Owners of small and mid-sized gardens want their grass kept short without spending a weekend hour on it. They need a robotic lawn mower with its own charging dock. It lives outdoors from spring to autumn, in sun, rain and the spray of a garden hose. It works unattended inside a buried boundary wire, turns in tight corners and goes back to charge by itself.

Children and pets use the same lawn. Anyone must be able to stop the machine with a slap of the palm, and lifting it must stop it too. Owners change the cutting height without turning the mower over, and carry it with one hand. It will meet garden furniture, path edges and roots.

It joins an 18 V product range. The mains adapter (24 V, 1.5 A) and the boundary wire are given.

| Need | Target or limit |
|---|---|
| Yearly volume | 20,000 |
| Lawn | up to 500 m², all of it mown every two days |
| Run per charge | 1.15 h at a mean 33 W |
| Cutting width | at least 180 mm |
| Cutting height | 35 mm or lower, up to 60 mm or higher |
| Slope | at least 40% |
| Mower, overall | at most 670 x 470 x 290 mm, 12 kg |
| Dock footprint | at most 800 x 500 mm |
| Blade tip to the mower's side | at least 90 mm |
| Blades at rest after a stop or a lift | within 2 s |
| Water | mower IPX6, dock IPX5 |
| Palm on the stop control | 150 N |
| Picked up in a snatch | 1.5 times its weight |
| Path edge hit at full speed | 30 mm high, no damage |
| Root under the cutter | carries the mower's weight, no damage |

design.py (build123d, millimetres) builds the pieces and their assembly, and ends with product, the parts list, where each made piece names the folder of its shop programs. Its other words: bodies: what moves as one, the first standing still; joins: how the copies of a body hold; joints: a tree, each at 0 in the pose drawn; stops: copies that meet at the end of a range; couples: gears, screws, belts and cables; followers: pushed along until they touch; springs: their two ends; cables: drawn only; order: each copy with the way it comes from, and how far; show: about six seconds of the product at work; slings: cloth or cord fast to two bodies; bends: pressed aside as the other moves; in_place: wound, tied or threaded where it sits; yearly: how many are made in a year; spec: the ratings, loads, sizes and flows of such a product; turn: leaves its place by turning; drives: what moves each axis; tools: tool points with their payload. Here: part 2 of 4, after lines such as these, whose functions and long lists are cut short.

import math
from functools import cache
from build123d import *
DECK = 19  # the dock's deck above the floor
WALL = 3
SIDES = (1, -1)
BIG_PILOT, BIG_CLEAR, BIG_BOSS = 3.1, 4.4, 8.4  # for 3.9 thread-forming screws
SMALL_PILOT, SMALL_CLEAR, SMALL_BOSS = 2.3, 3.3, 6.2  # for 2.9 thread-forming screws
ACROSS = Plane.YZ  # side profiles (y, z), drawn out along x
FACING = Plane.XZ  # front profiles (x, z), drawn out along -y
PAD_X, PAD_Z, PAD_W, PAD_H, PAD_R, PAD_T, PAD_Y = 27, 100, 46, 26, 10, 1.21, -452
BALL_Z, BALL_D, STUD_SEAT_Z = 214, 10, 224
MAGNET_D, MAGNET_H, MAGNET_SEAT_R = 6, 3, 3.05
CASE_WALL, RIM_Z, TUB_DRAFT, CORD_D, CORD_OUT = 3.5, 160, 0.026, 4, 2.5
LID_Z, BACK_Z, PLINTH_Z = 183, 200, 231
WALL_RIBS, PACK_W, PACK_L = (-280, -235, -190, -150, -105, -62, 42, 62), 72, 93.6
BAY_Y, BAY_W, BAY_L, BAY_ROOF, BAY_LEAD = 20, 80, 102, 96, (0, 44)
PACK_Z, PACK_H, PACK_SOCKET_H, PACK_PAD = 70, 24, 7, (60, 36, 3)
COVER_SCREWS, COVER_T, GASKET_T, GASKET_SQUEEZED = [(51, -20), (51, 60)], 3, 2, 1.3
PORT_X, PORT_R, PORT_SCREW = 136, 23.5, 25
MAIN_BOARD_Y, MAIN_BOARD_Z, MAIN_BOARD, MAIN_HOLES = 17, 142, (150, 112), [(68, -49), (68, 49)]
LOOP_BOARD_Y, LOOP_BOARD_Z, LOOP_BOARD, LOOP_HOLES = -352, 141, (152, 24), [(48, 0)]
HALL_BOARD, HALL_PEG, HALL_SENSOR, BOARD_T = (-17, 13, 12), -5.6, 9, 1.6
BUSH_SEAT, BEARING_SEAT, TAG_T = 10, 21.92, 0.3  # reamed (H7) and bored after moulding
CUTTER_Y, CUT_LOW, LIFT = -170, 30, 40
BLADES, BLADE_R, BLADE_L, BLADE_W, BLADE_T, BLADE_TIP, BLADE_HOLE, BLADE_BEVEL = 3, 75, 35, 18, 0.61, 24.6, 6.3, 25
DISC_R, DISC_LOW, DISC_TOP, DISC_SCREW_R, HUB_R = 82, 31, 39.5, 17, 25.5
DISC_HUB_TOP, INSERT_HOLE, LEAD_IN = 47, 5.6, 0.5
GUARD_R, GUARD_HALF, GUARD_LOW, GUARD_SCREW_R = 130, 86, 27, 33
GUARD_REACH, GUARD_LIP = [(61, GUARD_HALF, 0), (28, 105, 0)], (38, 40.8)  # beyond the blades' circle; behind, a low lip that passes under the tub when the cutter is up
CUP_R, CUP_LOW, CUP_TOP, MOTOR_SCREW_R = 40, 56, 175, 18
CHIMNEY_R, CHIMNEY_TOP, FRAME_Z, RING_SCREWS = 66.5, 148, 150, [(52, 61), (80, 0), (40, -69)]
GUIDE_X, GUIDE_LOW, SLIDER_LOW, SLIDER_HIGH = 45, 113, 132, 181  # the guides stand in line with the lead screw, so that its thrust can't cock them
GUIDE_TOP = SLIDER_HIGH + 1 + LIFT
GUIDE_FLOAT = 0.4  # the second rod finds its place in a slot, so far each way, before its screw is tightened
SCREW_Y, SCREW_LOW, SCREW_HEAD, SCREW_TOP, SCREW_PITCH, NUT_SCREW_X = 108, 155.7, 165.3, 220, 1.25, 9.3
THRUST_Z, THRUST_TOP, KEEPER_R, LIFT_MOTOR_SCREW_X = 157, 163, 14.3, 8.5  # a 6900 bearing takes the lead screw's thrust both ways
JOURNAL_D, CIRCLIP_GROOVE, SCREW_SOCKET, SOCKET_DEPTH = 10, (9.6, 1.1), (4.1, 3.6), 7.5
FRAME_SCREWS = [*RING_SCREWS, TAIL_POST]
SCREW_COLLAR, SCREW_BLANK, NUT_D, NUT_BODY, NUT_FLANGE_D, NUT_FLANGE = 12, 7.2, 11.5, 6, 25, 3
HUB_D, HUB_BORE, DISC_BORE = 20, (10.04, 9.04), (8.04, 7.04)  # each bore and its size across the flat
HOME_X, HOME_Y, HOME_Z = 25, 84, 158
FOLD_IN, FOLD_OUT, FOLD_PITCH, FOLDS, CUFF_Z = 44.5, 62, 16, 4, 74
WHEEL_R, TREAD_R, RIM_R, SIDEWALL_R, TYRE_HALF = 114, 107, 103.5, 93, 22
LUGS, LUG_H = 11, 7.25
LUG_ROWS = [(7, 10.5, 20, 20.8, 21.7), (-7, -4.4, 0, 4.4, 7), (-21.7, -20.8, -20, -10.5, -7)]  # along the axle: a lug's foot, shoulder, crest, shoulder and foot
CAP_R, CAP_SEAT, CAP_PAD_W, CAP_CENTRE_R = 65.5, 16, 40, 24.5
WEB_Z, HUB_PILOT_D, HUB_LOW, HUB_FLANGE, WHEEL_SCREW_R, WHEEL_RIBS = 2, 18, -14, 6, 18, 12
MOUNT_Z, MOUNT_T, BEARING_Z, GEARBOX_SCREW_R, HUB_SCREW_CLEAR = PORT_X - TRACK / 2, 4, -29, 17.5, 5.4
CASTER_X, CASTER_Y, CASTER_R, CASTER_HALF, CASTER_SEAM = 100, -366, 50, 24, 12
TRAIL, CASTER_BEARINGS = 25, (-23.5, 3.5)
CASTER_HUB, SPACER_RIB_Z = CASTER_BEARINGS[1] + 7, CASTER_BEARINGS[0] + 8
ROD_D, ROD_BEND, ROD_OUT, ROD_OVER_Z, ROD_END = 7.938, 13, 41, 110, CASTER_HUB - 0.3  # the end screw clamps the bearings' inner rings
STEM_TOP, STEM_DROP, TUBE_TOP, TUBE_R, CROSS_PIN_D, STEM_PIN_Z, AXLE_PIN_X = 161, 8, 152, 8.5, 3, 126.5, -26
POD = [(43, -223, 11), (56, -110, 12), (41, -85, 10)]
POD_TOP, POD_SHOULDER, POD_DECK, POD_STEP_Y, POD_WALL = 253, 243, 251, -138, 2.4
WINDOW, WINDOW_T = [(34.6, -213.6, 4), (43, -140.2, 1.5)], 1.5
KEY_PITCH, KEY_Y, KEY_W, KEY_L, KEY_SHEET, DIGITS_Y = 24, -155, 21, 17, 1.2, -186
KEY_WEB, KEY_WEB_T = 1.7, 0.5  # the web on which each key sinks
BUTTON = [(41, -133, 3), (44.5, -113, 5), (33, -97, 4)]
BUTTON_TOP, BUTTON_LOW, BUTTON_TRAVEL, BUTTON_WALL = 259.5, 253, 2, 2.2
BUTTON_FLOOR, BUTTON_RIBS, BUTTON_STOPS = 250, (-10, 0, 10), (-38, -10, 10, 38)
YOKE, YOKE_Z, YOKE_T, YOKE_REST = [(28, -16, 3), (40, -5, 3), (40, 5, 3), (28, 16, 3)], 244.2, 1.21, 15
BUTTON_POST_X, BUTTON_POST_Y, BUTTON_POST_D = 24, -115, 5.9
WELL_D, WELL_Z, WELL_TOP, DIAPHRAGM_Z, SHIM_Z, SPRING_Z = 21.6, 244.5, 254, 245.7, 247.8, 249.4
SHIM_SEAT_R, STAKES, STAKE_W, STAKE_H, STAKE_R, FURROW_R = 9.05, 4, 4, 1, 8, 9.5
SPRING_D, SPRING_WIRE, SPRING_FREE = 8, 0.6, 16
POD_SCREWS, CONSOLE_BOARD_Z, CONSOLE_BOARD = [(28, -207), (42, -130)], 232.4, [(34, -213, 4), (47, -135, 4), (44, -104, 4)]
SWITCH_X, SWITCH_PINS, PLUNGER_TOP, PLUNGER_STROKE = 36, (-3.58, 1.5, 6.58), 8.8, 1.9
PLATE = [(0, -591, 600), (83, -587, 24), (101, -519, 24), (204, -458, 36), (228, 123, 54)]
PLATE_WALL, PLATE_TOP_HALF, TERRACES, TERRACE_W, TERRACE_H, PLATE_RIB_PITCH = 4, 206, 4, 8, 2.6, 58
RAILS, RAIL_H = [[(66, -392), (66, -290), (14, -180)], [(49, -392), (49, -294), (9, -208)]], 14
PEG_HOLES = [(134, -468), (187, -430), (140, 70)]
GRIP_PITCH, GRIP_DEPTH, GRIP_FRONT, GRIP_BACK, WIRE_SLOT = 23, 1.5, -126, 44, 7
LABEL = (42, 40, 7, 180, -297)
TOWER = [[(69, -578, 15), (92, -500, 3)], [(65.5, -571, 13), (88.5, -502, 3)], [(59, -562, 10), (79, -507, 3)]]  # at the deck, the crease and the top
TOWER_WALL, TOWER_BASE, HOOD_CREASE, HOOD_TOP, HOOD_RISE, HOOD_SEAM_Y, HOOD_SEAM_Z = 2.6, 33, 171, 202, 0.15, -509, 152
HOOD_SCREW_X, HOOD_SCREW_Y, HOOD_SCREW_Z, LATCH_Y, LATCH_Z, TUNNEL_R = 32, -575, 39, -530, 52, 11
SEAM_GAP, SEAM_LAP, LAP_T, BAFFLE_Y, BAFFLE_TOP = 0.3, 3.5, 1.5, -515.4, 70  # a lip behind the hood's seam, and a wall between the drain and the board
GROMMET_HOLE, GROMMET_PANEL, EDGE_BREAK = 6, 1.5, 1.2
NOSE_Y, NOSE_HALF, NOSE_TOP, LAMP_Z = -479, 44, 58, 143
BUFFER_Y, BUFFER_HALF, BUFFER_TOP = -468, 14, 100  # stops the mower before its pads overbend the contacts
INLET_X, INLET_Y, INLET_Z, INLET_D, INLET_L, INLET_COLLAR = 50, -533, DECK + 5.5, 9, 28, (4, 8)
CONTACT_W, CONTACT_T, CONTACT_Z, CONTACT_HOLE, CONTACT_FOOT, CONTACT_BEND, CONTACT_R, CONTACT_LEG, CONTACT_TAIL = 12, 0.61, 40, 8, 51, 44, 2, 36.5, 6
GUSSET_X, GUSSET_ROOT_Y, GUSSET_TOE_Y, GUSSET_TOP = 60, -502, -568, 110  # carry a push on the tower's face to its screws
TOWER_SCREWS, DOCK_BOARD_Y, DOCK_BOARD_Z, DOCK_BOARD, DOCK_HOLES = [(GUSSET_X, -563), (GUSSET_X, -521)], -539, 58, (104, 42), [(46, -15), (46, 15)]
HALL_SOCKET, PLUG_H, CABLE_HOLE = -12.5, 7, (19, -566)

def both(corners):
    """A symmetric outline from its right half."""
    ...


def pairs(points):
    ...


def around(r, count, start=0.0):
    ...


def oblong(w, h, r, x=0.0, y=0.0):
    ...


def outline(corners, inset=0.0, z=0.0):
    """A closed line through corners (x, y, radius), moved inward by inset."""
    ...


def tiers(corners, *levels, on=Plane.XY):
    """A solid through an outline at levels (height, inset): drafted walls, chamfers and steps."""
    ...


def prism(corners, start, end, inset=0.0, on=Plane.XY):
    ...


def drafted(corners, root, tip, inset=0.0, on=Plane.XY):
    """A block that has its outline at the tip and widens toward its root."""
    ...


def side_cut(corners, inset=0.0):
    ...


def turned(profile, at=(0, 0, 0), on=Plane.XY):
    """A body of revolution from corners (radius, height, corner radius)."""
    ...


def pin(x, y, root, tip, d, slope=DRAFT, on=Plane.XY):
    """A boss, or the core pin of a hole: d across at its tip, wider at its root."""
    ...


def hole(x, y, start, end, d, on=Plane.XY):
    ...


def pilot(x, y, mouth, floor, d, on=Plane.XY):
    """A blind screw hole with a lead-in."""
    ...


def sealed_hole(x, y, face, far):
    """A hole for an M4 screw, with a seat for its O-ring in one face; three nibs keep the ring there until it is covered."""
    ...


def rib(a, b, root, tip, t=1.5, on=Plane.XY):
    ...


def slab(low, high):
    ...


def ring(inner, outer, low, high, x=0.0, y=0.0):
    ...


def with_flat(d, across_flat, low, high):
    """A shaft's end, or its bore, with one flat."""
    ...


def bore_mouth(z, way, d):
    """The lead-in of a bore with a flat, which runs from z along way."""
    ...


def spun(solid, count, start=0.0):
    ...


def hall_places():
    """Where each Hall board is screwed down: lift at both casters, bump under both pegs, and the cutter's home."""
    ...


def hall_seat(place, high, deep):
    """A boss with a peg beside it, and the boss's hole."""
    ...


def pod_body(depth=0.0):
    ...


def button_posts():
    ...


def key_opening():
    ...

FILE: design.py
def make_console_pod(staked=True):
    glass, board = POD_TOP - WINDOW_T, CONSOLE_BOARD_Z + BOARD_T
    rests = [rib((-YOKE[0][0], y), (YOKE[0][0], y), POD_DECK, YOKE_Z, 1.4) for y in (BUTTON_POST_Y - YOKE_REST, BUTTON_POST_Y + YOKE_REST)]
    tooth = prism(oblong(WELL_D, STAKE_W, 0, WELL_D / 2, 0), SHIM_Z, 260)
    lug, furrow = tooth & ring(STAKE_R, FURROW_R, SPRING_Z, SPRING_Z + STAKE_H), tooth & ring(STAKE_R, FURROW_R, SPRING_Z + STAKE_H, WELL_TOP + 1)
    with BuildPart() as pod:
        add(pod_body())
        add(pod_body(POD_WALL) - [*(pin(x, y, POD_TOP, board, SMALL_BOSS) for x, y in pairs(POD_SCREWS)), *(pin(x, y, POD_TOP, WELL_Z, WELL_D) for x, y in button_posts()),
                                  prism(both(BUTTON), BUTTON_FLOOR - POD_WALL, POD_TOP, -1.5), *rests], mode=Mode.SUBTRACT)
        add([prism(both(BUTTON), BUTTON_FLOOR, 260, -0.8), prism(oblong(6, 20, 0, 0, BUTTON[-1][1] + 8), BUTTON_FLOOR, 260)], mode=Mode.SUBTRACT)  # the button's pocket, and its drain
        add([pin(x, y, BUTTON_FLOOR - 0.5, WELL_TOP, WELL_D) for x, y in button_posts()])  # collars keep the rain out of the wells
        add([prism(both(WINDOW), glass, 260, -0.15), prism(oblong(3 * KEY_PITCH + 5.4, KEY_L + 6.4, 2, 0, KEY_Y), glass - KEY_SHEET, 260),
             prism(key_opening(), 245, 260), prism(oblong(58, 24, 2, 0, DIGITS_Y), 245, 260)], mode=Mode.SUBTRACT)
        for x, y in button_posts():  # a well for the spring's washer, which clamps the diaphragm's rim
            add(turned([(0, 240), (6.9, 240), (6.9, DIAPHRAGM_Z), (8.4, DIAPHRAGM_Z), (8.4, SHIM_Z), (SHIM_SEAT_R, SHIM_Z), (SHIM_SEAT_R, SPRING_Z), (9.3, WELL_TOP + 1), (0, WELL_TOP + 1)], (x, y, 0)), mode=Mode.SUBTRACT)
        if staked:  # a hot punch centres each washer by its bore, holds it on its ledge, and ploughs lugs out of the wall over its rim
            with Locations(button_posts()), PolarLocations(0, STAKES, 45):
                add(furrow, mode=Mode.SUBTRACT)
                add(lug)
        add([pilot(x, y, board, board + 13, SMALL_PILOT) for x, y in pairs(POD_SCREWS)], mode=Mode.SUBTRACT)
    return pod.part


def keys():
    return [oblong(KEY_W, KEY_L, 3, k * KEY_PITCH, KEY_Y) for k in (-1, 0, 1)]


def make_window():
    """Squeezes the keypad's bead: bonded all round with toughened two-part epoxy, and clamped until that has cured"""
    with BuildPart() as window:
        add(prism(both(WINDOW), POD_TOP - WINDOW_T + 0.05, POD_TOP))
        add([prism(key, 245, 260, -0.4) for key in keys()], mode=Mode.SUBTRACT)
    return window.part


def make_keypad():
    glass, sheet = POD_TOP - WINDOW_T, oblong(3 * KEY_PITCH + 5, KEY_L + 6, 2, 0, KEY_Y)
    with BuildPart() as keypad:
        add(prism(sheet, glass - KEY_SHEET, glass + 0.35))
        add([prism(sheet, glass + 0.05, POD_TOP, 0.8), prism(key_opening(), POD_DECK - 2, glass + 0.05 - KEY_WEB_T)], mode=Mode.SUBTRACT)  # leaves a sealing bead, and the webs
        add([tiers(key, (glass - KEY_SHEET, 0), (POD_TOP + 0.7, 0.1), (POD_TOP + 1.3, 0.7)) for key in keys()])
        add([pin(k * KEY_PITCH, KEY_Y, glass - 0.5, CONSOLE_BOARD_Z + BOARD_T + 5.3, 4, 0.06) for k in (-1, 0, 1)])  # reach the board's switches
    return keypad.part


def make_console_gasket():
    with BuildPart() as gasket:
        add(prism(both(POD), 0, GASKET_T, -0.4))
        add(prism(both(POD), -1, 3, 4), mode=Mode.SUBTRACT)
    return gasket.part


def make_stop_button():
    low, under = BUTTON_LOW, BUTTON_TOP - BUTTON_WALL
    with BuildPart() as button:
        add(tiers(both(BUTTON), (low, 0), (BUTTON_TOP - 0.8, 0.2), (BUTTON_TOP, 1)))
        add(tiers(both(BUTTON), (low - 1, 1.9), (under, 2.1)), mode=Mode.SUBTRACT)
        add(tiers(both([(35, -136, 0), (26, -105, 3)]), (BUTTON_TOP - 0.7, 2.5), (BUTTON_TOP + 0.1, 0)), mode=Mode.SUBTRACT)
        add([pin(x, y, under + 0.5, YOKE_Z, BUTTON_POST_D, 0.009) for x, y in button_posts()])
        add([rib((x, BUTTON[0][1] + 1), (x, BUTTON[-1][1] - 1), under + 0.5, low, 1) for x in BUTTON_RIBS])
        add([rib((x, BUTTON_POST_Y - 3), (x, BUTTON_POST_Y + 3), under + 0.5, BUTTON_FLOOR + BUTTON_TRAVEL, 1.5) for x in BUTTON_STOPS])  # land on the pod
        add([pilot(x, y, YOKE_Z, under - 0.3, SMALL_PILOT) for x, y in button_posts()], mode=Mode.SUBTRACT)
    return button.part


def make_button_yoke():
    """Screwed under the button's posts; it works both stop switches"""
    with BuildPart() as yoke:
        with BuildSketch():
            add(Face(outline(both(YOKE))))
            with GridLocations(2 * BUTTON_POST_X, 0, 2, 1):
                Circle(SMALL_CLEAR / 2, mode=Mode.SUBTRACT)
        extrude(amount=YOKE_T)
    return yoke.part


def make_button_seal():
    """A diaphragm: its neck is stretched over the button's post and goes with it, and its web folds, so that nothing slides"""
    neck, rim, high = BUTTON_POST_D / 2 - 0.15, 7, SHIM_Z - DIAPHRAGM_Z
    with BuildPart() as seal:
        add(turned([(rim, 0), (rim + 1.2, 0), (rim + 1.2, high + 0.35), (rim, high + 0.35), (rim, 0.7), (neck + 1, high - 0.3), (neck, high - 0.3), (neck, 0.2), (neck + 1, 0.2), (neck + 1, high - 0.85), (rim, 0.15)]))
    return seal.part


def make_stop_spring():
    with BuildPart() as spring:
        with BuildSketch():
            Circle(SPRING_D / 2)
            Circle(SPRING_D / 2 - SPRING_WIRE, mode=Mode.SUBTRACT)
        extrude(amount=BUTTON_TOP - BUTTON_WALL - SPRING_Z)
    return spring.part


def bare_board(corners, holes):
    with BuildPart() as board:
        with BuildSketch():
            add(Face(outline(corners)))
            for x, y, d in holes:
                with Locations((x, y)):
                    Circle(d / 2, mode=Mode.SUBTRACT)
        extrude(amount=BOARD_T)
    return board.part


def make_main_board():
    return bare_board(oblong(*MAIN_BOARD, 3), [(x, y, 3.2) for x, y in pairs(MAIN_HOLES)])


def make_loop_board():
    return bare_board(oblong(*LOOP_BOARD, 3), [(x, y, 3.2) for x, y in pairs(LOOP_HOLES)])


def make_hall_board():
    back, front, wide = HALL_BOARD
    return bare_board(oblong(front - back, wide, 1.5, (front + back) / 2), [(0, 0, 3.2), (HALL_PEG, 0, 2.2)])


def make_console_board():
    pins = [(side * SWITCH_X + dx, BUTTON_POST_Y, 1.5) for side in SIDES for dx in SWITCH_PINS]
    return bare_board(both(CONSOLE_BOARD), [*((x, y, 3.2) for x, y in pairs(POD_SCREWS)), *pins])


def make_dock_board():
    return bare_board(oblong(*DOCK_BOARD, 3), [(x, y, 3.2) for x, y in pairs(DOCK_HOLES)])


def wheel_underside():
    return [(RIM_R - 2.6, -TYRE_HALF), (RIM_R - 3.3, 15), (90, 15), (89.6, 21), (87.5, 23.8), (84, 24.3), (69.2, 22.9), (69, 13), (57.8, 13), (51.8, WEB_Z)]


def wheel_midwall(low):
    """The wheel's hollow side, from low up to the middle of its wall."""
    return turned([(0, low), (RIM_R - 1.5, low), (RIM_R - 1.5, 16), (91.2, 16), (90.9, 22), (87.6, 25.4), (68, 24.2), (67.8, 14), (57, 14), (51, WEB_Z + 1), (0, WEB_Z + 1)])


def make_wheel():
    bore, top = HUB_PILOT_D / 2 + 0.1, WEB_Z + WALL
    face = [(bore, top), (50, top, 2), (56, CAP_SEAT, 2), (CAP_R + 0.8, CAP_SEAT), (CAP_R + 0.8, CAP_SEAT + 2), (CAP_R + 0.25, CAP_SEAT + 2), (CAP_R + 0.4, 24.5), (68, 25.7, 2),
            (82, 27.4, 40), (89, 26.6, 3), (SIDEWALL_R - 0.5, TYRE_HALF), (SIDEWALL_R - 0.3, 18), (RIM_R - 0.3, 18), (RIM_R + 0.3, -TYRE_HALF)]
    with BuildPart() as wheel:
        add(turned([*face, *wheel_underside(), (bore, WEB_Z)]))
        web = rib((27, 0), (RIM_R - 1.5, 0), 25, -10, 1.4) & wheel_midwall(-11)
        add([*spun(web, WHEEL_RIBS), turned([(26.2, WEB_Z + 1), (28.4, WEB_Z + 1), (28.2, -10), (26.4, -10)])])
        with PolarLocations(WHEEL_SCREW_R, 3):
            Hole(2.7)
    return wheel.part


def lug_turn(row):
    return 360 / LUGS * row / len(LUG_ROWS)

def make_tyre():
    def tooth(z, high, half):
        return Wire.make_polygon([(TREAD_R - 2, -half - 0.8, z), (TREAD_R + high, -half + high * 0.38, z), (TREAD_R + high, half - high * 0.38, z), (TREAD_R - 2, half + 0.8, z)])

    sections = [(-0.9, 5.2), (LUG_H - 0.15, 5.4), (LUG_H, 5.6), (LUG_H - 0.15, 5.4), (-0.9, 5.2)]
    with BuildPart() as tyre:
        add(turned([(RIM_R + 0.3, -TYRE_HALF), (TREAD_R - 0.3, -TYRE_HALF, 0.5), (TREAD_R, 0), (TREAD_R - 0.3, TYRE_HALF, 0.5), (SIDEWALL_R - 0.5, TYRE_HALF), (SIDEWALL_R - 0.3, 18), (RIM_R - 0.3, 18)]))
        for k, row in enumerate(LUG_ROWS):
            add(spun(Solid.make_loft([tooth(z, *section) for z, section in zip(row, sections)], ruled=True), LUGS, lug_turn(k)))
    return tyre.part


def cap_body(depth=0.0):
    low = CAP_SEAT - bool(depth)
    face = turned([(0, low), (CAP_R - depth, low), (CAP_R - 0.2 - depth, 24 - depth * 0.4), (CAP_R - 2.5 - depth * 0.5, 26.4 - depth), (41 + depth * 0.4, 27.4 - depth), (31 + depth * 0.4, 20.5 - depth),
                   (28.5 - depth * 0.5, 20.5 - depth), (CAP_CENTRE_R - depth * 0.6, 27.6 - depth), (0, 27.6 - depth)])
    w = CAP_PAD_W / 2
    cross = tiers([(w, -80), (w, -w), (80, -w), (80, w), (w, w), (w, 80), (-w, 80), (-w, w), (-80, w), (-80, -w), (-w, -w), (-w, -80)], (22 - depth, depth * 0.6 - 2.5), (29 - depth, depth * 0.6 + 1))
    return face & (cross + [slab(0, 24.4 - depth), hole(0, 0, 0, 30, 60)])


def make_hub_cap():
    with BuildPart() as cap:
        add(cap_body())
        add(turned([(CAP_R - 1, CAP_SEAT), (CAP_R + 0.1, CAP_SEAT), (CAP_R + 0.66, CAP_SEAT + 1), (CAP_R + 0.7, CAP_SEAT + 1.9), (CAP_R - 1, CAP_SEAT + 1.9)]))  # snap bead
        add(cap_body(1.8), mode=Mode.SUBTRACT)
    return cap.part


def make_wheel_hub():
    """For a 10 mm shaft with a flat; the screw clamps the bore's floor on the shaft's end"""
    with BuildPart() as hub:
        add(turned([(0, HUB_LOW), (HUB_D / 2, HUB_LOW), (HUB_D / 2, WEB_Z - HUB_FLANGE), (25, WEB_Z - HUB_FLANGE), (25, WEB_Z), (HUB_PILOT_D / 2, WEB_Z), (HUB_PILOT_D / 2, WEB_Z + WALL), (0, WEB_Z + WALL)]))
        add([with_flat(*HUB_BORE, HUB_LOW - 1, WEB_Z), bore_mouth(HUB_LOW, 1, HUB_BORE[0]), hole(0, 0, WEB_Z - 1, 10, HUB_SCREW_CLEAR)], mode=Mode.SUBTRACT)
        with PolarLocations(WHEEL_SCREW_R, 3):
            Hole(2.5)
    return hub.part


def make_motor_mount():
    """Centres a 42 mm gearbox in the tub's port, and carries a 6900 bearing and a 10 x 22 x 7 seal"""
    top, nose = MOUNT_Z + MOUNT_T, BEARING_Z + 13.6
    with BuildPart() as mount:
        add(drafted(oblong(2 * PORT_SCREW + 11, 2 * PORT_SCREW + 11, 5.5), MOUNT_Z, top))
        add(pin(0, 0, top - 1, nose, 26.6))
        add(turned([(21.15, MOUNT_Z + 1), (PORT_R - 0.05, MOUNT_Z + 1), (PORT_R - 0.15, MOUNT_Z - 4.3), (PORT_R - 0.7, MOUNT_Z - 5), (21.3, MOUNT_Z - 5)]))
        add([web & turned([(0, top - 1), (29, top - 1), (29, top + 1), (13, nose - 3), (0, nose - 3)]) for web in spun(rib((12, 0), (30, 0), top - 1, nose, 1.8), 4, 45)])
        add(turned([(0, MOUNT_Z - 1), (11.05, MOUNT_Z - 1), (11.05, MOUNT_Z + 2.2), (9.5, MOUNT_Z + 2.2), (9.35, BEARING_Z), (BEARING_SEAT / 2, BEARING_Z), (BEARING_SEAT / 2, nose - 0.6), (11.5, nose), (11.5, nose + 1), (0, nose + 1)]), mode=Mode.SUBTRACT)
        add(ring(24.2, 26.9, MOUNT_Z - 1, MOUNT_Z + 1.5), mode=Mode.SUBTRACT)  # for an O-ring 49 x 2
        add([*(sealed_hole(x, y, MOUNT_Z, top) for x, y in around(GEARBOX_SCREW_R, 4)), *(hole(x, y, MOUNT_Z - 1, top + 1, BIG_CLEAR) for x, y in around(PORT_SCREW * math.sqrt(2), 4, 45))], mode=Mode.SUBTRACT)
    return mount.part


def make_caster_wheel():
    (first, second), seat = CASTER_BEARINGS, BEARING_SEAT / 2
    outside = [(0, -CASTER_HALF), (13, -CASTER_HALF), (13.6, 0.7 - CASTER_HALF), (14.4, 0.7 - CASTER_HALF), (15, -CASTER_HALF), (CASTER_R - 0.5, 1 - CASTER_HALF, 12), (CASTER_R, 0), (CASTER_R - 0.25, CASTER_SEAM), (0, CASTER_SEAM)]
    inside = [(13.9, -21.4), (46.5, -20.4, 9.5), (47, 6.6), (47.5, 7), (47.55, 8.9), (47, 8.9), (47.2, CASTER_SEAM + 1), (0, CASTER_SEAM + 1), (0, CASTER_HUB), (13.5, CASTER_HUB)]
    with BuildPart() as wheel:
        add(turned(outside))
        add(turned(inside) - spun(rib((12, 0), (49, 0), -23, 3, 1.2), 8, 22.5), mode=Mode.SUBTRACT)
        add(turned([(0, -25), (11.8, -25), (seat, first), (seat, first + 7), (9.6, first + 7), (9.8, second), (seat, second), (seat, CASTER_HUB - 0.5), (11.5, CASTER_HUB + 0.2), (0, CASTER_HUB + 0.2)]), mode=Mode.SUBTRACT)  # for 608 bearings
        centring = turned([(6.25, SPACER_RIB_Z), (11, SPACER_RIB_Z), (11, second - 1), (9.6, second - 1), (6.4, second - 5)])  # hold the spacer in line for the rod
        add([web & centring for web in spun(rib((5, 0), (10.5, 0), SPACER_RIB_Z, second, 1.2), 4)])
        add([slot for r in (18.6, 21.6) for slot in spun(prism(oblong(1.4, 7, 0, r), -25, -19), 4)], mode=Mode.SUBTRACT)
    return wheel.part


def make_caster_cover():
    with BuildPart() as cover:
        add(turned([(0, CASTER_HALF), (CASTER_R - 0.7, CASTER_HALF - 0.6, 11), (CASTER_R - 0.3, CASTER_SEAM), (46.9, CASTER_SEAM), (46.9, 8.8), (47.4, 8.8), (47.38, 8), (46.7, 6.9), (45.2, 6.9),
                    (45, 14.5), (43.4, 21, 6), (0, CASTER_HALF - 2.5)]))
    return cover.part


def rod_corners():
    """From the axle's end to the stem's top, about the stem's axis."""
    return [(ROD_END, -TRAIL, CASTER_R), (-ROD_OUT, -TRAIL, CASTER_R), (-ROD_OUT, 0, ROD_OVER_Z), (0, 0, ROD_OVER_Z), (0, 0, STEM_TOP)]


def make_caster_rod():
    corners = [Vector(p) for p in rod_corners()]
    ways = [(b - a).normalized() for a, b in zip(corners, corners[1:])]
    with BuildPart() as rod:
        with BuildLine() as path:
            start = corners[0]
            for corner, before, after in zip(corners[1:], ways, ways[1:]):
                Line(start, corner - before * ROD_BEND)
                start = corner + after * ROD_BEND
                TangentArc(corner - before * ROD_BEND, start, tangent=before)
            Line(start, corners[-1])
        with BuildSketch(Plane(corners[0], z_dir=ways[0])):
            Circle(ROD_D / 2)
        sweep(path=path.line)
        chamfer([edge for face in rod.faces().filter_by(GeomType.PLANE) for edge in face.edges()], LEAD_IN)
        add([hole(0, 0, STEM_TOP - 11, STEM_TOP + 1, 4), hole(-TRAIL, CASTER_R, ROD_END - 11, ROD_END + 1, 4, ACROSS),  # M4
             hole(0, STEM_PIN_Z, -6, 6, CROSS_PIN_D, ACROSS), hole(AXLE_PIN_X, CASTER_R, TRAIL - 6, TRAIL + 6, CROSS_PIN_D, FACING)], mode=Mode.SUBTRACT)
    return rod.part


def make_caster_cap():
    """Stretched over the stem's tube; the lid holds it down, and it holds the upper bush"""
    top = LID_Z - CASE_WALL - TUBE_TOP + 0.2
    with BuildPart() as cap:
        add(turned([(TUBE_R - 0.3, -9), (TUBE_R + 1.7, -9), (TUBE_R + 0.9, top, 3), (0, top), (0, top - 2), (6.6, top - 2, 1.5), (6.9, 1), (TUBE_R - 0.5, 1)]))
    return cap.part


def guides():
    return pairs([(GUIDE_X, SCREW_Y)])


def keepers():
    """Two washer-head screws hold the thrust bearing's outer ring down."""
    return [(x, SCREW_Y + y) for x, y in around(KEEPER_R, 2, 35)]


def make_lift_frame():
    """Clamps the bellows, and carries the lift motor, the lead screw's bearing and, in two wells, the guide rods"""
    top, stop = FRAME_Z + WALL, SLIDER_LOW - 1
    seat, bore = hall_seat(hall_places()[2], HOME_Z - FRAME_Z + 3, 9)
    socket = turned([(0, 100), (2.2, 100), (2.2, GUIDE_LOW), (3.95, GUIDE_LOW), (3.95, GUIDE_LOW + 8), (4.04, stop - 0.6), (4.5, stop), (0, stop)], (GUIDE_X, SCREW_Y, 0))
    slot = [tiers(oblong(ROD_D + 2 * GUIDE_FLOAT, ROD_D, 3.6, -GUIDE_X, SCREW_Y), (GUIDE_LOW, -0.01), (GUIDE_LOW + 8, -0.02), (stop - 0.6, -0.11), (stop, -0.55)),
            prism(oblong(BIG_CLEAR + 2 * GUIDE_FLOAT, BIG_CLEAR, 2, -GUIDE_X, SCREW_Y), 100, GUIDE_LOW + 1)]
    motor_screws = pairs([(LIFT_MOTOR_SCREW_X, SCREW_Y)])
    with BuildPart() as frame:
        add([pin(0, 0, FRAME_Z, top, 2 * CHIMNEY_R + 19), drafted(both([(58, 30, 0), (62, SCREW_Y + 14, 12)]), FRAME_Z, top), *(pin(x, y, FRAME_Z, top, 14) for x, y in pairs(FRAME_SCREWS))])
        add([solid for x, y in guides() for solid in (pin(x, y, FRAME_Z + 1, stop - WALL, 22.6), pin(x, y, stop - 1, GUIDE_LOW - WALL, 13.6), rib((x, 68), (x, y), FRAME_Z + 1, FRAME_Z - 16, 1.8))])
        add([pin(0, 0, top - 1, top + 5, 2 * CUP_R + 12), *(rib(a, b, top - 1, top + 3.5, 1.8) for a, b in zip(around(45, 8, 22.5), around(74, 8, 22.5)))])
        add([rib((x, 43), (x, SCREW_Y + 13), top - 1, top + 4, 1.8) for x in (-13, 13)])
        add([seat, pin(0, SCREW_Y, top - 1, THRUST_TOP, 27), *(pin(x, y, top - 1, THRUST_TOP, SMALL_BOSS + 0.4) for x, y in keepers())])
        add([turned([(0, top), (9.4, top), (9.45, THRUST_Z), (11, THRUST_Z), (11.02, THRUST_TOP - 0.4), (11.4, THRUST_TOP), (0, THRUST_TOP)], (0, SCREW_Y, 0)),  # for a 6900 bearing
             *(pin(x, y, THRUST_TOP + 1, top, 6.2) for x, y in motor_screws), *(pilot(x, y, THRUST_TOP, top + 1, 2.4) for x, y in keepers())], mode=Mode.SUBTRACT)
        add([pin(0, 0, top + 6, FRAME_Z - 1, 2 * CUP_R + 7), hole(0, SCREW_Y, FRAME_Z - 1, top + 1, 7.1), bore,
             *(hole(x, y, FRAME_Z - 1, top + 1, SMALL_CLEAR) for x, y in motor_screws), *(hole(x, y, FRAME_Z - 1, top + 1, BIG_CLEAR) for x, y in pairs(FRAME_SCREWS)),
             socket, *slot, *(pin(x, y, top + 1, stop, 17.4) for x, y in guides())], mode=Mode.SUBTRACT)
    return frame.part


def cup_r(z):
    return CUP_R + (z - CUP_LOW) * 0.0095


def make_carrier():
    """The cutter motor's cup, with a bracket for the guides and the lead screw's nut."""
    floor, under = CUP_LOW + WALL, CUP_TOP - WALL
    nut = pairs([(NUT_SCREW_X, SCREW_Y)])
    with BuildPart() as carrier:
        add(turned([(0, CUP_LOW - 8), (13.6, CUP_LOW - 8), (13.8, CUP_LOW), (CUP_R, CUP_LOW, 2), (cup_r(CUP_TOP), CUP_TOP), (0, CUP_TOP)]))
        add(drafted(both([(36, 14, 0), (40, 70, 20), (55, 100, 8), (55, SCREW_Y + 13, 10)]), CUP_TOP, under))
        add([solid for x, y in guides() for solid in (pin(x, y, CUP_TOP, SLIDER_LOW, 15.6), pin(x, y, CUP_TOP, SLIDER_HIGH, 15.8))])
        add([*(rib((x * 0.34, y * 0.34), (x, y), under + 1, under - 12, 1.8) for x, y in guides()), *(rib((x, y), (-x * 0.01, y + 11), under + 1, under - 5, 1.8) for x, y in guides()),
             *(rib((x, 38), (x, y), under + 1, under - 6, 1.8) for x, y in nut)])
        add([*(pin(x, y, under + 1, under - 6.5, SMALL_BOSS) for x, y in nut), pin(HOME_X, HOME_Y, under + 1, HOME_Z + 6, 9.6)])
        room = turned([(0, floor), (CUP_R - WALL, floor), (cup_r(CUP_TOP + 1) - WALL, CUP_TOP + 1), (0, CUP_TOP + 1)])
        add(room - [solid for x, y in around(GUARD_SCREW_R, 4, 45) for solid in (pin(x, y, floor - 1, floor + 10, 7.6), rib((x, y), (x * 1.2, y * 1.2), floor - 1, floor + 9.5, 5))], mode=Mode.SUBTRACT)
        add([turned([(0, 40), (6.6, 40), (6.6, CUP_LOW - 6), (10.97, CUP_LOW - 6), (11.05, floor - 0.5), (11.6, floor + 0.1), (0, floor + 0.1)]),  # for a seal 10 x 22 x 7 and the motor's pilot
             *(sealed_hole(x, y, floor, CUP_LOW) for x, y in around(MOTOR_SCREW_R, 4)), *(pilot(x, y, CUP_LOW, CUP_LOW + 11, BIG_PILOT) for x, y in around(GUARD_SCREW_R, 4, 45)),
             *(hole(x, y, SLIDER_LOW - 1, SLIDER_HIGH + 1, BUSH_SEAT) for x, y in guides()), hole(0, SCREW_Y, under - 1, CUP_TOP + 1, NUT_D + 0.6),
             *(pilot(x, y, CUP_TOP, CUP_TOP - 7.6, SMALL_PILOT) for x, y in nut),
             turned([(0, HOME_Z), (MAGNET_SEAT_R, HOME_Z), (MAGNET_SEAT_R, HOME_Z + 6 + MAGNET_H), (2.4, HOME_Z + 6 + MAGNET_H), (2.3, under), (0, under)], (HOME_X, HOME_Y, 0))], mode=Mode.SUBTRACT)
    return carrier.part


def make_guide_rod():
    """Of cold-drawn bar, tapped M4 at both ends"""
    long = GUIDE_TOP - GUIDE_LOW
    with BuildPart() as rod:
        Cylinder(ROD_D / 2, long, align=(Align.CENTER, Align.CENTER, Align.MIN))
        chamfer(rod.edges().filter_by(GeomType.CIRCLE), LEAD_IN)
        with Locations(Pos(0, 0, long), Rot(180, 0, 0)):
            Hole(2, 11)
    return rod.part


def make_lead_screw():
    """M8. Its bearing sits between the collar and a circlip; its socket slides on the lift motor's 4 mm shaft with a flat, and passes torque alone"""
    head, top, collar, blank = SCREW_HEAD - SCREW_LOW, SCREW_TOP - SCREW_LOW, SCREW_COLLAR / 2, SCREW_BLANK / 2
    shoulder, groove, journal = THRUST_Z - SCREW_LOW, THRUST_TOP - SCREW_LOW, JOURNAL_D / 2
    with BuildPart() as screw:
        with BuildSketch(Plane.XZ):
            Polygon((0, 0), (collar - 0.3, 0), (collar, 0.3), (collar, shoulder), (journal, shoulder), (journal, head - 0.4), (journal - 0.4, head), (blank, head), (blank, head + 2),
                    (4, head + 2), (4, top - 0.8), (3.2, top), (0, top), align=None)
        revolve(axis=Axis.Z)
        add([ring(CIRCLIP_GROOVE[0] / 2, collar, groove, groove + CIRCLIP_GROOVE[1]), with_flat(*SCREW_SOCKET, -1, SOCKET_DEPTH), pin(0, 0, 0, 0.8, SCREW_SOCKET[0] - 1, 1)], mode=Mode.SUBTRACT)
    return screw.part


def make_lead_nut():
    """M8, with a flange for two screws"""
    with BuildPart() as nut:
        with BuildSketch(Plane.XZ):
            Polygon((4, -NUT_BODY), (NUT_D / 2 - 0.3, -NUT_BODY), (NUT_D / 2, 0.3 - NUT_BODY), (NUT_D / 2, 0), (NUT_FLANGE_D / 2, 0), (NUT_FLANGE_D / 2, NUT_FLANGE), (4, NUT_FLANGE), align=None)
        revolve(axis=Axis.Z)
        with PolarLocations(NUT_SCREW_X, 2):
            Hole(SMALL_CLEAR / 2)
    return nut.part


def bellows_line(out):
    """From the cuff up through the folds to the flange; out is 0 inside and 1 outside."""
    first = CHIMNEY_TOP - FOLDS * FOLD_PITCH + 7
    folds = [(r + 2.8 * (out - 0.5), first + k * FOLD_PITCH + dz, 1) for k in range(FOLDS) for r, dz in ((FOLD_OUT, 0), (FOLD_IN, FOLD_PITCH / 2))]
    return [(cup_r(CUFF_Z) - 0.1 + 1.5 * out, CUFF_Z, 0), (cup_r(CUFF_Z) + 1.5 * out, first - 8.6 - 0.6 * out, 0), *folds[:-1], (FOLD_IN + 4 + 2.8 * out, CHIMNEY_TOP - 2.6 + 0.4 * out, 1)]


def make_bellows():
    bead = [(CHIMNEY_R + dr, FRAME_Z + dz) for dr, dz in ((2.9, 0), (2.5, 0.5), (1, 0.5), (0.6, 0))]  # the lift frame presses on it, and so seals the flange on the tub
    flange = [(CHIMNEY_R - 10, CHIMNEY_TOP), (CHIMNEY_R + 6, CHIMNEY_TOP), (CHIMNEY_R + 6, FRAME_Z), *bead, (CHIMNEY_R - 10.5, FRAME_Z)]
    with BuildPart() as bellows:
        add(turned([*bellows_line(1), *flange, *bellows_line(0)[::-1]]))
    return bellows.part


def guard_dome(depth=0.0):
    low = GUARD_LOW - bool(depth)
    return turned([(0, CUP_LOW - depth), (45, CUP_LOW - depth), (112 - depth * 0.5, 50.5 - depth, 26 - depth), (GUARD_R - 0.05 - depth * 1.1, GUARD_LOW + 1.8 - depth * 0.4), (GUARD_R - depth * 1.1, low), (0, low)])


def guard_plan():
    side = GUARD_R + 5
    return both([*((x, -y, r) for x, y, r in GUARD_REACH[::-1]), (side, -GUARD_HALF, 0), (side, GUARD_HALF, 0)])


def make_guard():
    plan = guard_plan()
    with BuildPart() as guard:
        add(guard_dome() & tiers(plan, (GUARD_LOW - 1, 0), (CUP_LOW + 1, 0.5)))
        add([web & guard_dome().translate((0, 0, 1.2)) & slab(GUARD_LOW + 2, 60) for turn in (-18, 0, 18) for web in spun(rib((60, 0), (GUARD_R - 4, 0), GUARD_LOW, 58, 1.6), 2, turn)])
        sill = rib((-64, GUARD_HALF - 0.5), (64, GUARD_HALF - 0.5), 46, GUARD_LIP[0], 4)  # the rear wall goes down to the lip
        add(guard_dome(2.8) - (slab(45, 60) - tiers(plan, (44, 2.7), (61, 3))) - sill, mode=Mode.SUBTRACT)
        add(drafted(both([(GUARD_REACH[0][0], GUARD_HALF - 1.3, 0), *GUARD_REACH]), *GUARD_LIP))
        add([hole(0, 0, 45, 60, 2 * HUB_R + 3), *(hole(x, y, 45, 60, BIG_CLEAR) for x, y in around(GUARD_SCREW_R, 4, 45))], mode=Mode.SUBTRACT)
    return guard.part


def make_disc():
    under = DISC_TOP - WALL
    with BuildPart() as disc:
        add(turned([(8.1, DISC_TOP), (28, DISC_TOP), (DISC_R - 0.2, DISC_TOP - 2.4, 1.5), (DISC_R, DISC_LOW + 0.4), (DISC_R - 2.4, DISC_LOW + 0.4), (DISC_R - 2.6, under - 2), (28, under), (8.1, under)]))
        add(spun(rib((26, 0), (DISC_R - 1.5, 0), under + 0.5, DISC_LOW + 1.5, 1.6), 2 * BLADES, -90))
        add([pin(x, y, under, tip, 2 * INSERT_HOLE) for x, y in around(BLADE_R, BLADES, -90) for tip in (DISC_LOW, DISC_TOP + 0.5)])
        with PolarLocations(BLADE_R, BLADES, -90):
            Hole(INSERT_HOLE / 2)  # for M4 heat-set inserts, 6.3 over the knurl
        with PolarLocations(DISC_SCREW_R, 3, 90):
            Hole(BIG_CLEAR / 2)
    return disc.part


def make_disc_hub():
    """For an 8 mm shaft with a flat; its rim is the labyrinth round the seal."""
    flange = DISC_TOP + 3
    with BuildPart() as hub:
        add(turned([(0, DISC_TOP - WALL), (7.8, DISC_TOP - WALL), (8, DISC_TOP), (HUB_R, DISC_TOP), (HUB_R - 0.3, flange + 6), (HUB_R - 2.1, flange + 6), (HUB_R - 2.5, flange, 0.8), (7.6, flange, 0.8), (7.3, DISC_HUB_TOP), (0, DISC_HUB_TOP)]))
        add([pin(x, y, flange - 1, flange + 4, 8, 0.05) for x, y in around(DISC_SCREW_R, 3, 90)])
        add([with_flat(*DISC_BORE, 30, 50), bore_mouth(DISC_HUB_TOP, -1, DISC_BORE[0]), prism(oblong(2, 10, 0, HUB_R + 0.85), 30, 50)], mode=Mode.SUBTRACT)  # the bore, and a flat for the gate
        add([hole(x, y, 30, 50, 4) for x, y in around(DISC_SCREW_R, 3, 90)], mode=Mode.SUBTRACT)  # M4
    return hub.part


def make_blade():
    """Its tip points along x; both long edges are ground."""
    land = BLADE_W / 2 - BLADE_T / math.tan(math.radians(BLADE_BEVEL))
    with BuildPart() as blade:
        with BuildSketch():
            with Locations((BLADE_TIP - BLADE_L / 2, 0)):
                RectangleRounded(BLADE_L, BLADE_W, 0.8)
            Circle(BLADE_HOLE / 2, mode=Mode.SUBTRACT)
        extrude(amount=BLADE_T)
        add(side_cut([(-BLADE_W / 2, 0), (BLADE_W / 2, 0), (land, BLADE_T), (-land, BLADE_T)]), mode=Mode.INTERSECT)
    return blade.part


def plate_body(depth=0.0):
    """The plate's rim, its bevelled sides, and its tail: in terraces outside, and a plain ramp inside."""
    *_, (half, back, r) = PLATE
    low, top, first = -bool(depth), DECK - depth, DECK - TERRACES * TERRACE_H
    tail = both([(half + 240, -700, 0), (half + 1, back + 0.5, r)])
    ramp = tiers(tail, (-2, 0), (first - depth, depth), (top + 1, TERRACES * TERRACE_W + depth + 3)) if depth else \
        drafted(tail, -2, first) + [drafted(tail, -2, first + k * TERRACE_H + (k == TERRACES), k * TERRACE_W) for k in range(1, TERRACES + 1)]
    sides = tiers(oblong(2 * PLATE_TOP_HALF, 2000, 0), (-2, depth * 0.25 - 44), (top, depth * 0.25))
    rim = [(DECK + 1, 0.8 + depth * 0.9)] if depth else [(DECK - EDGE_BREAK, 0.7), (DECK + 1, 1.7 + EDGE_BREAK)]
    return tiers(both(PLATE), (low, depth * 0.9), *rim) & sides & ramp


def grip_grooves():
    """Herringbone grooves under the wheels; the ribs between them give grip."""
    edge = PLATE_TOP_HALF - 1
    field = prism([(edge, GRIP_FRONT), (edge, GRIP_BACK), (85, GRIP_BACK), (85, GRIP_FRONT - (edge - 85))], DECK - GRIP_DEPTH, DECK + 1)
    lanes = [prism([(edge + 5, y), (edge + 5, y + 15), (80, y + 15 + edge - 75), (80, y + edge - 75)], 0, 30) & field for y in range(GRIP_FRONT - 10 * GRIP_PITCH, GRIP_BACK - 15, GRIP_PITCH)]
    lanes = [lane for lane in lanes if lane and lane.volume > 60]
    return [*lanes, *(lane.mirror(Plane.YZ) for lane in lanes)]


def peg_sinks(out=0.0):
    return [turned([(0, 4 - out * 2), (3.6 + out, 4 - out * 2), (3.8 + out, DECK - 7 - out * 0.6), (7.5 + out, DECK - 3 - out * 0.6), (8 + out, DECK + 1), (0, DECK + 1)], (x, y, 0)) if out else
            turned([(0, -3), (3.6, -3), (3.8, DECK - 7), (7.5, DECK - 3), (8, DECK + 1), (0, DECK + 1)], (x, y, 0)) for x, y in pairs(PEG_HOLES)]


def wire_slot(out=0.0):
    return drafted(oblong(WIRE_SLOT + 2 * out, 800, 0, 0, -230), DECK + 1, DECK - 6 - out)


def make_dock_plate():
    ribs = [*(rib((x, -600), (x, 130), DECK, 0, 2) for x in (-160, -100, -38, 38, 100, 160)), *(rib((-240, y), (240, y), DECK, 0, 2) for y in range(-545, 100, PLATE_RIB_PITCH))]
    with BuildPart() as plate:
        add(plate_body())
        add(plate_body(PLATE_WALL) - [*ribs, wire_slot(3), *peg_sinks(2.5)], mode=Mode.SUBTRACT)
        add([rib((side * a[0], a[1]), (side * b[0], b[1]), DECK - 1, DECK + RAIL_H, 2.6) for rail in RAILS for a, b in zip(rail, rail[1:]) for side in SIDES])
        add([pin(side * x, y, DECK - 1, DECK + RAIL_H, 3.2) for rail in RAILS for x, y in rail for side in SIDES])
        add([*grip_grooves(), wire_slot(), *peg_sinks(), prism(oblong(*LABEL), DECK - 0.5, DECK + 1),
             *(rib((side * 194, -466), (side * 110, -340), DECK + 1, DECK - 1, 2.5) for side in SIDES),
             *(hole(x, y, DECK - 5, DECK + 1, BIG_CLEAR) for x, y in pairs(TOWER_SCREWS))], mode=Mode.SUBTRACT)
    return plate.part


def hood_plane(z):
    middle = (TOWER[0][0][1] + TOWER[0][1][1]) / 2
    return Plane((0, 0, z - middle * HOOD_RISE), (1, 0, 0), (0, -HOOD_RISE, 1))


def on_hood(corners, z, inset=0.0):
    """An outline, given from above, on the hood's sloping top or parallel to it."""
    return hood_plane(z) * outline([(x, y * math.hypot(1, HOOD_RISE), r) for x, y, r in both(corners)], inset)


def tower_body(depth=0.0):
    deck, crease, top = TOWER
    brow = [on_hood(top, HOOD_TOP - depth, depth * 0.8)] if depth else [on_hood(top, HOOD_TOP - EDGE_BREAK, -0.3), on_hood(top, HOOD_TOP, EDGE_BREAK - 0.3)]
    body = Solid.make_loft([outline(both(deck), depth, DECK - bool(depth)), on_hood(crease, HOOD_CREASE - depth * 0.15, depth), *brow], ruled=True)
    dish = [(44, -538, 10), (66, -480, 0)]
    return body - Solid.make_loft([on_hood(dish, HOOD_TOP - 2.4 - depth, 9 - depth * 0.3), on_hood(dish, HOOD_TOP + 0.4 - depth, -1.5 - depth * 0.3)], ruled=True)


def tower_side(gap=0.0):
    """From the side: the tower's base and the wall that faces the mower; the hood is the rest."""
    return side_cut([(-620, 0, 0), (-620, TOWER_BASE, 0), (HOOD_SEAM_Y - 1.5, TOWER_BASE, 3), (HOOD_SEAM_Y, HOOD_SEAM_Z - 6, 3), (HOOD_SEAM_Y + 5, HOOD_SEAM_Z, 3), (-440, HOOD_SEAM_Z, 0), (-440, 0, 0)], -gap)


def tower_nose(depth=0.0):
    """A low block for the contacts' feet, and the buffer between them."""
    def block(half, face, top, lean):
        plan = lambda narrower, back: both([(half - narrower, -506 - 2 * depth, 0), (half - narrower - lean, face - back, 3)])
        return Solid.make_loft([outline(plan(0, 0), depth * 0.8, DECK - bool(depth)), outline(plan(1.2, bool(depth) * 0.9), depth * 0.8, top)], ruled=True)

    roof = side_cut([(-520, 0), (-520, BUFFER_TOP + 1 - depth), (BUFFER_Y + 1, BUFFER_TOP - depth), (BUFFER_Y + 1, 0)])
    return block(NOSE_HALF, NOSE_Y, NOSE_TOP - depth, 0) + (block(BUFFER_HALF + 1, BUFFER_Y, BUFFER_TOP + 2, 0.8) & roof)


def inlet_cradles():
    """Two slotted ribs on each side, which take an inlet's collar between them."""
    first, second = INLET_COLLAR
    ribs = [rib((side * x, INLET_Y - 8), (side * x, INLET_Y + 8), TOWER_BASE - 1, DECK + 1, 1.6) for side in SIDES for x in (INLET_X + first - 1.1, INLET_X + second + 1.1)]
    half = INLET_D / 2 + 0.1
    slot = side_cut([(INLET_Y + half + 0.15, DECK, 0), (INLET_Y + half, INLET_Z + half, half - 0.2), (INLET_Y - half, INLET_Z + half, half - 0.2), (INLET_Y - half - 0.15, DECK, 0)])
    return [cradle - slot for cradle in ribs]


def tower_notches():
    """The tunnel for the boundary wire, and a way in for cables on each side."""
    return [hole(0, DECK, 460, 600, 2 * TUNNEL_R, FACING), side_cut([(LATCH_Y - 11, 0), (LATCH_Y - 10.5, TOWER_BASE - 2.8), (LATCH_Y + 9.5, TOWER_BASE - 2.8), (LATCH_Y + 10, 0)])]


def tower_room(depth=TOWER_WALL):
    return (tower_body(depth) & side_cut([(-620, 0), (-620, TOWER_BASE - depth), (-515, TOWER_BASE - depth), (-513, 160), (-440, 160), (-440, 0)])) + tower_nose(depth)


def board_post_cores(out=0.0):
    return [pin(x, DOCK_BOARD_Y + y, TOWER_BASE - 4, DOCK_BOARD_Z - 11 + out, 3.2 + 2 * out) for x, y in pairs(DOCK_HOLES)]


def gusset(x):
    def section(y, half, top):
        return FACING * outline([(x + half, TOWER_BASE - 0.5), (x + half, top), (x - half, top), (x - half, TOWER_BASE - 0.5)], z=-y)

    return Solid.make_loft([section(GUSSET_ROOT_Y, 1.4, GUSSET_TOP), section(GUSSET_TOE_Y, 0.75, TOWER_BASE + 3)], ruled=True)

def seam_lips():
    """They stand behind the hood's edge: up both sides, across the face, and round the base, where a gap at each gusset drains it."""
    face, back = TOWER_WALL + SEAM_GAP, TOWER_WALL + SEAM_GAP + LAP_T
    upper = (tower_body(face) & tower_side(SEAM_LAP)) + (tower_body(TOWER_WALL / 2) & tower_side())
    upper = upper - tower_body(back) - tower_side(-2) & side_cut([(HOOD_SEAM_Y - 7, TOWER_BASE - 1), (HOOD_SEAM_Y - 7, 170), (-440, 170), (-440, TOWER_BASE - 1)])
    upper -= prism(oblong(2 * GUSSET_X + 14, 40, 0, 0, HOOD_SEAM_Y), 0, HOOD_SEAM_Z - 3)
    base = tower_body(face) & slab(TOWER_BASE - 1, TOWER_BASE + SEAM_LAP) - tower_body(back + 0.3).translate((0, 0, 6))
    gaps = [prism(oblong(wide, 40, 0, x, HOOD_SCREW_Y), 0, 50) for place, wide in ((GUSSET_X, 11), (HOOD_SCREW_X, 15)) for x in (place, -place)]
    return [upper, base - [*gaps, prism(oblong(200, 100, 0, 0, HOOD_SEAM_Y + 46), 0, 50)]]


def make_dock_tower():
    board = [(x, DOCK_BOARD_Y + y) for x, y in pairs(DOCK_HOLES)]
    with BuildPart() as tower:
        add([tower_body() & tower_side(), tower_nose(), rib((6 - GUSSET_X, BAFFLE_Y), (GUSSET_X - 6, BAFFLE_Y), TOWER_BASE - 1, BAFFLE_TOP, 2.2)])
        add([tower_room(), *tower_notches()], mode=Mode.SUBTRACT)
        add(seam_lips())
        add([rib((x, NOSE_Y - 1), (x, CONTACT_BACK - 1.8), NOSE_TOP - 1, CONTACT_SCREW_Z - 3.5, 1.4) for x, _ in pairs([(PAD_X + side * 3.65, 0) for side in SIDES])])  # keep the contacts' nuts from turning
        add([*(pin(x, y, TOWER_BASE - 1, DECK, BIG_BOSS) for x, y in pairs(TOWER_SCREWS)), *inlet_cradles(), gusset(GUSSET_X), gusset(-GUSSET_X)])
        add([rib((x, CONTACT_Z), (x, NOSE_TOP - 3), -NOSE_Y + 1, -NOSE_Y - 1.5, 1.5, FACING) for x, _ in pairs([(PAD_X + side * (CONTACT_W / 2 + 0.95), 0) for side in SIDES])])  # keep the contacts upright
        add([pin(x, y, TOWER_BASE - 1, DOCK_BOARD_Z, SMALL_BOSS) for x, y in board])
        for x in (HOOD_SCREW_X, -HOOD_SCREW_X):  # lugs for the hood's screws
            add(prism([(x + 3.2, TOWER_BASE - 1, 0), (x + 2.9, HOOD_SCREW_Z + 3, 2.6), (x - 2.9, HOOD_SCREW_Z + 3, 2.6), (x - 3.2, TOWER_BASE - 1, 0)], -HOOD_SCREW_Y - 11.5, -HOOD_SCREW_Y - 2, on=FACING))
            add(pilot(x, HOOD_SCREW_Z, -HOOD_SCREW_Y - 2, -HOOD_SCREW_Y - 10, SMALL_PILOT, FACING), mode=Mode.SUBTRACT)
        add([*(pilot(x, y, DECK, DECK + 11.5, BIG_PILOT) for x, y in pairs(TOWER_SCREWS)), *(pilot(x, y, DOCK_BOARD_Z, DOCK_BOARD_Z - 9, SMALL_PILOT) for x, y in board), *board_post_cores(),
             *(hole(x, CONTACT_Z + CONTACT_HOLE, -NOSE_Y - 1, -NOSE_Y + 6, 3.3, FACING) for x in (PAD_X, -PAD_X)), hole(0, LAMP_Z, 498, 508, 5.1, FACING),
             *(hole(x, y, TOWER_BASE - 4, top, d) for x, y in pairs([CABLE_HOLE]) for top, d in ((TOWER_BASE + 1, GROMMET_HOLE), (TOWER_BASE - GROMMET_PANEL, GROMMET_HOLE + 5)))], mode=Mode.SUBTRACT)
    return tower.part


def hood_arch(x, half, start, end):
    return prism([(x + half + 0.3, TOWER_BASE - 3, 0), (x + half, HOOD_SCREW_Z + half, half - 0.2), (x - half, HOOD_SCREW_Z + half, half - 0.2), (x - half - 0.3, TOWER_BASE - 3, 0)], start, end, on=FACING)


def make_dock_hood():
    latch = [(LATCH_Y - 14, LATCH_Z - 11, 2), (LATCH_Y + 13, LATCH_Z - 11, 2), (LATCH_Y + 10, LATCH_Z + 11, 3), (LATCH_Y - 11, LATCH_Z + 11, 3)]
    screws = (HOOD_SCREW_X, -HOOD_SCREW_X)
    with BuildPart() as hood:
        add(tower_body() - tower_side(SEAM_GAP))
        add(tower_body(TOWER_WALL) - [drafted(oblong(14, 30, 0, x, HOOD_SCREW_Y - 13), 100, TOWER_BASE - 3, 0.15) for x in screws], mode=Mode.SUBTRACT)
        add([*(hood_arch(x, 5, -HOOD_SCREW_Y, 600) for x in screws), *(hood_arch(x, SMALL_CLEAR / 2, 560, 600) for x in screws)], mode=Mode.SUBTRACT)
        add(side_cut(latch) - side_cut(latch, 3) - tower_body(1.2), mode=Mode.SUBTRACT)  # a grip pad with four pockets on each side
        add([side_cut(oblong(4.4, 4.4, 0.8, LATCH_Y - 0.5 + y, LATCH_Z + z)) - tower_body(1.3) for y in (-3.5, 3.5) for z in (-3.5, 3.5)], mode=Mode.SUBTRACT)
    return hood.part


def make_dock_contact():
    """A leaf spring: its long foot lies along y, and its bow rises along z to the mower's pad"""
    with BuildPart() as contact:
        with BuildSketch(ACROSS.offset(-CONTACT_W / 2)):
            with BuildLine():
                foot = Line((0, CONTACT_T / 2), (CONTACT_FOOT, CONTACT_T / 2))
                knee = JernArc(foot @ 1, foot % 1, CONTACT_R + CONTACT_T / 2, CONTACT_BEND)
                leg = PolarLine(knee @ 1, CONTACT_LEG, CONTACT_BEND)
                bow = JernArc(leg @ 1, leg % 1, CONTACT_R + CONTACT_T / 2, -2 * CONTACT_BEND)
                PolarLine(bow @ 1, CONTACT_TAIL, -CONTACT_BEND)
            trace(line_width=CONTACT_T)
        extrude(amount=CONTACT_W)
        with Locations((0, CONTACT_HOLE, CONTACT_T)):
            Hole(SMALL_CLEAR / 2, 1)
    return contact.part


# Bought parts, to their catalogue sizes
def pan_screw(d, long, head, high, pointed=False):
    tip = [(d * 0.1, -long), (d / 2, d * 0.8 - long)] if pointed else [(d * 0.39, -long), (d / 2, d * 0.12 - long)]
    with BuildPart() as screw:
        add(turned([(0, -long), *tip, (d / 2, 0), (head / 2, 0), (head / 2, high * 0.5), (head * 0.32, high), (0, high)]))
        with Locations((0, 0, high)):
            Box(head * 0.5, d * 0.2, high, mode=Mode.SUBTRACT)
            Box(d * 0.2, head * 0.5, high, mode=Mode.SUBTRACT)
    return screw.part


def socket_screw(d, long, head, high, key, flange=None):
    rim = [(flange / 2, 0), (flange / 2, 0.8), (head / 2, 0.8)] if flange else [(head / 2, 0)]
    with BuildPart() as screw:
        add(turned([(0, -long), (d * 0.39, -long), (d / 2, d * 0.12 - long), (d / 2, 0), *rim, (head / 2, high - 0.35), (head / 2 - 0.35, high), (0, high)]))
        with BuildSketch(Plane.XY.offset(high)):
            RegularPolygon(key / 2, 6, major_radius=False)
        extrude(amount=-high * 0.55, mode=Mode.SUBTRACT)
    return screw.part


def sleeve(bore, outside, low, high):
    with BuildPart() as part:
        add(ring(bore / 2, outside / 2, low, high))
    return part.part


def hexagon(across, low, high):
    return prism(around(across / math.sqrt(3), 6), low, high)


def nut(d, across, high):
    with BuildPart() as part:
        add(hexagon(across, 0, high))
        Hole(d / 2)
    return part.part


def o_ring(bore, cord):
    with BuildPart() as part:
        Torus((bore + cord) / 2, cord / 2)
    return part.part


def lip_seal(shaft):
    with BuildPart() as part:
        add(turned([(shaft / 2 + 0.6, 0), (10.6, 0), (11.1, 0.5), (11.1, 7), (9.4, 7), (9.4, 1.6), (shaft / 2 + 1.8, 1.6), (shaft / 2 + 2, 5.8), (shaft / 2 + 0.8, 5.8), (shaft / 2 - 0.2, 4.8)]))
    return part.part


def make_bush():
    with BuildPart() as part:
        add(turned([(4, 1), (7.5, 1), (7.5, 0), (5, 0), (5, -8.2), (4.7, -9), (4, -9)]))
    return part.part


def make_blade_screw():
    with BuildPart() as part:
        add(turned([(0, -8.4), (1.6, -8.4), (2, -8), (2, CUT_LOW - DISC_LOW), (3, CUT_LOW - DISC_LOW), (3, 0), (4.6, 0), (4.6, 1.4), (3, 3), (0, 3)]))
        with Locations((0, 0, 3)):
            Box(5, 0.9, 3, mode=Mode.SUBTRACT)
            Box(0.9, 5, 3, mode=Mode.SUBTRACT)
    return part.part


def make_ball_stud():
    with BuildPart() as part:
        add([hole(0, 0, -11, 0, 5), hexagon(8, 0, 2.4), hole(0, 0, 2, STUD_SEAT_Z - BALL_Z, 5)])
        with Locations((0, 0, STUD_SEAT_Z - BALL_Z)):
            Sphere(BALL_D / 2)
    return part.part


def motor_case(profile, shaft, holes, tapped):
    """A motor behind its face at z = 0, with its shaft's bore and its tapped holes."""
    with BuildPart() as case:
        add(turned(profile))
        add([hole(0, 0, -20, 5, shaft + 0.06), *(hole(x, y, -8, 1, tapped) for x, y in holes)], mode=Mode.SUBTRACT)
    return case.part


def motor_shaft(d, flat, plain, long, tapped=0, shoulder=0):
    """Its end is chamfered, and its flat starts at plain: at a shoulder, or with a ramp that a seal's lip can climb."""
    root = [(shoulder / 2, -20), (shoulder / 2, plain - 0.3), (shoulder / 2 - 0.3, plain), (d / 2, plain)] if shoulder else [(d / 2, -20)]
    face, ramp = flat - d / 2, 0 if shoulder else 2 * (d - flat)
    with BuildPart() as shaft:
        add(turned([(0, -20), *root, (d / 2, long - LEAD_IN), (d / 2 - LEAD_IN, long), (0, long)]))
        add(prism([(face, long + 1), (face, plain), (d / 2 + 0.1, plain - ramp), (d / 2 + 0.1, long + 1)], -d, d, on=FACING), mode=Mode.SUBTRACT)
        if tapped:
            add(hole(0, 0, long - 14, long + 1, tapped), mode=Mode.SUBTRACT)
    return shaft.part


def make_drive_motor():
    """A 42 mm planetary gearbox, four M4 on a circle of 35, on a brushless motor with a holding brake behind it."""
    return motor_case([(0, 2), (10.7, 2), (11, 1.7), (11, 0), (20.5, 0), (21, -0.5), (21, -46), (20.3, -46), (20.3, -48), (20.9, -48), (20.9, -84), (19, -84), (19, -90), (12, -90), (12, -116), (0, -116)], 10, around(GEARBOX_SCREW_R, 4), 4)


def make_cutter_motor():
    return motor_case([(0, 2), (10.7, 2), (10.97, 1.7), (10.97, 0), (24.5, 0), (25, -0.5), (25, -10), (24.5, -10), (24.5, -60), (25, -60), (25, -68), (23, -70), (0, -70)], 10, around(MOTOR_SCREW_R, 4), 4)


def make_lift_motor():
    return motor_case([(0, 2.5), (3.5, 2.5), (3.5, 0), (12.5, 0), (12.5, -21), (12.2, -21), (12.2, -52), (5, -52), (5, -54), (11, -54), (11, -58), (0, -58)], 4, around(LIFT_MOTOR_SCREW_X, 2), 3)


def make_battery():
    """Five 18650 cells side by side in a sleeve, with their protection board and its socket on top."""
    with BuildPart() as pack:
        with BuildSketch(ACROSS):
            with Locations((0, 9.6)):
                with GridLocations(18.6, 0, 5, 1):
                    Circle(9.6)
                Rectangle(4 * 18.6, 15)
            with Locations((0, PACK_H - 4)):
                Rectangle(60, 8)
        extrude(amount=PACK_W / 2, both=True)
        add(prism(oblong(12, 8, 0.5, 0, BAY_LEAD[1] - BAY_Y), PACK_H - 1, PACK_H + PACK_SOCKET_H))
    return pack.part


def make_pack_pad():
    with BuildPart() as pad:
        Box(*PACK_PAD, align=(Align.CENTER, Align.CENTER, Align.MIN))
    return pad.part


def solder_tag(bore, ring_d, long, wide, eye):
    """Its tail points along x."""
    with BuildPart() as tag:
        with BuildSketch():
            Circle(ring_d / 2)
            with Locations(((long - wide / 2) / 2, 0)):
                SlotCenterToCenter(long - wide / 2, wide)
            Circle(bore / 2, mode=Mode.SUBTRACT)
            with Locations((long - wide / 2, 0)):
                Circle(eye / 2, mode=Mode.SUBTRACT)
        extrude(amount=TAG_T)
    return tag.part
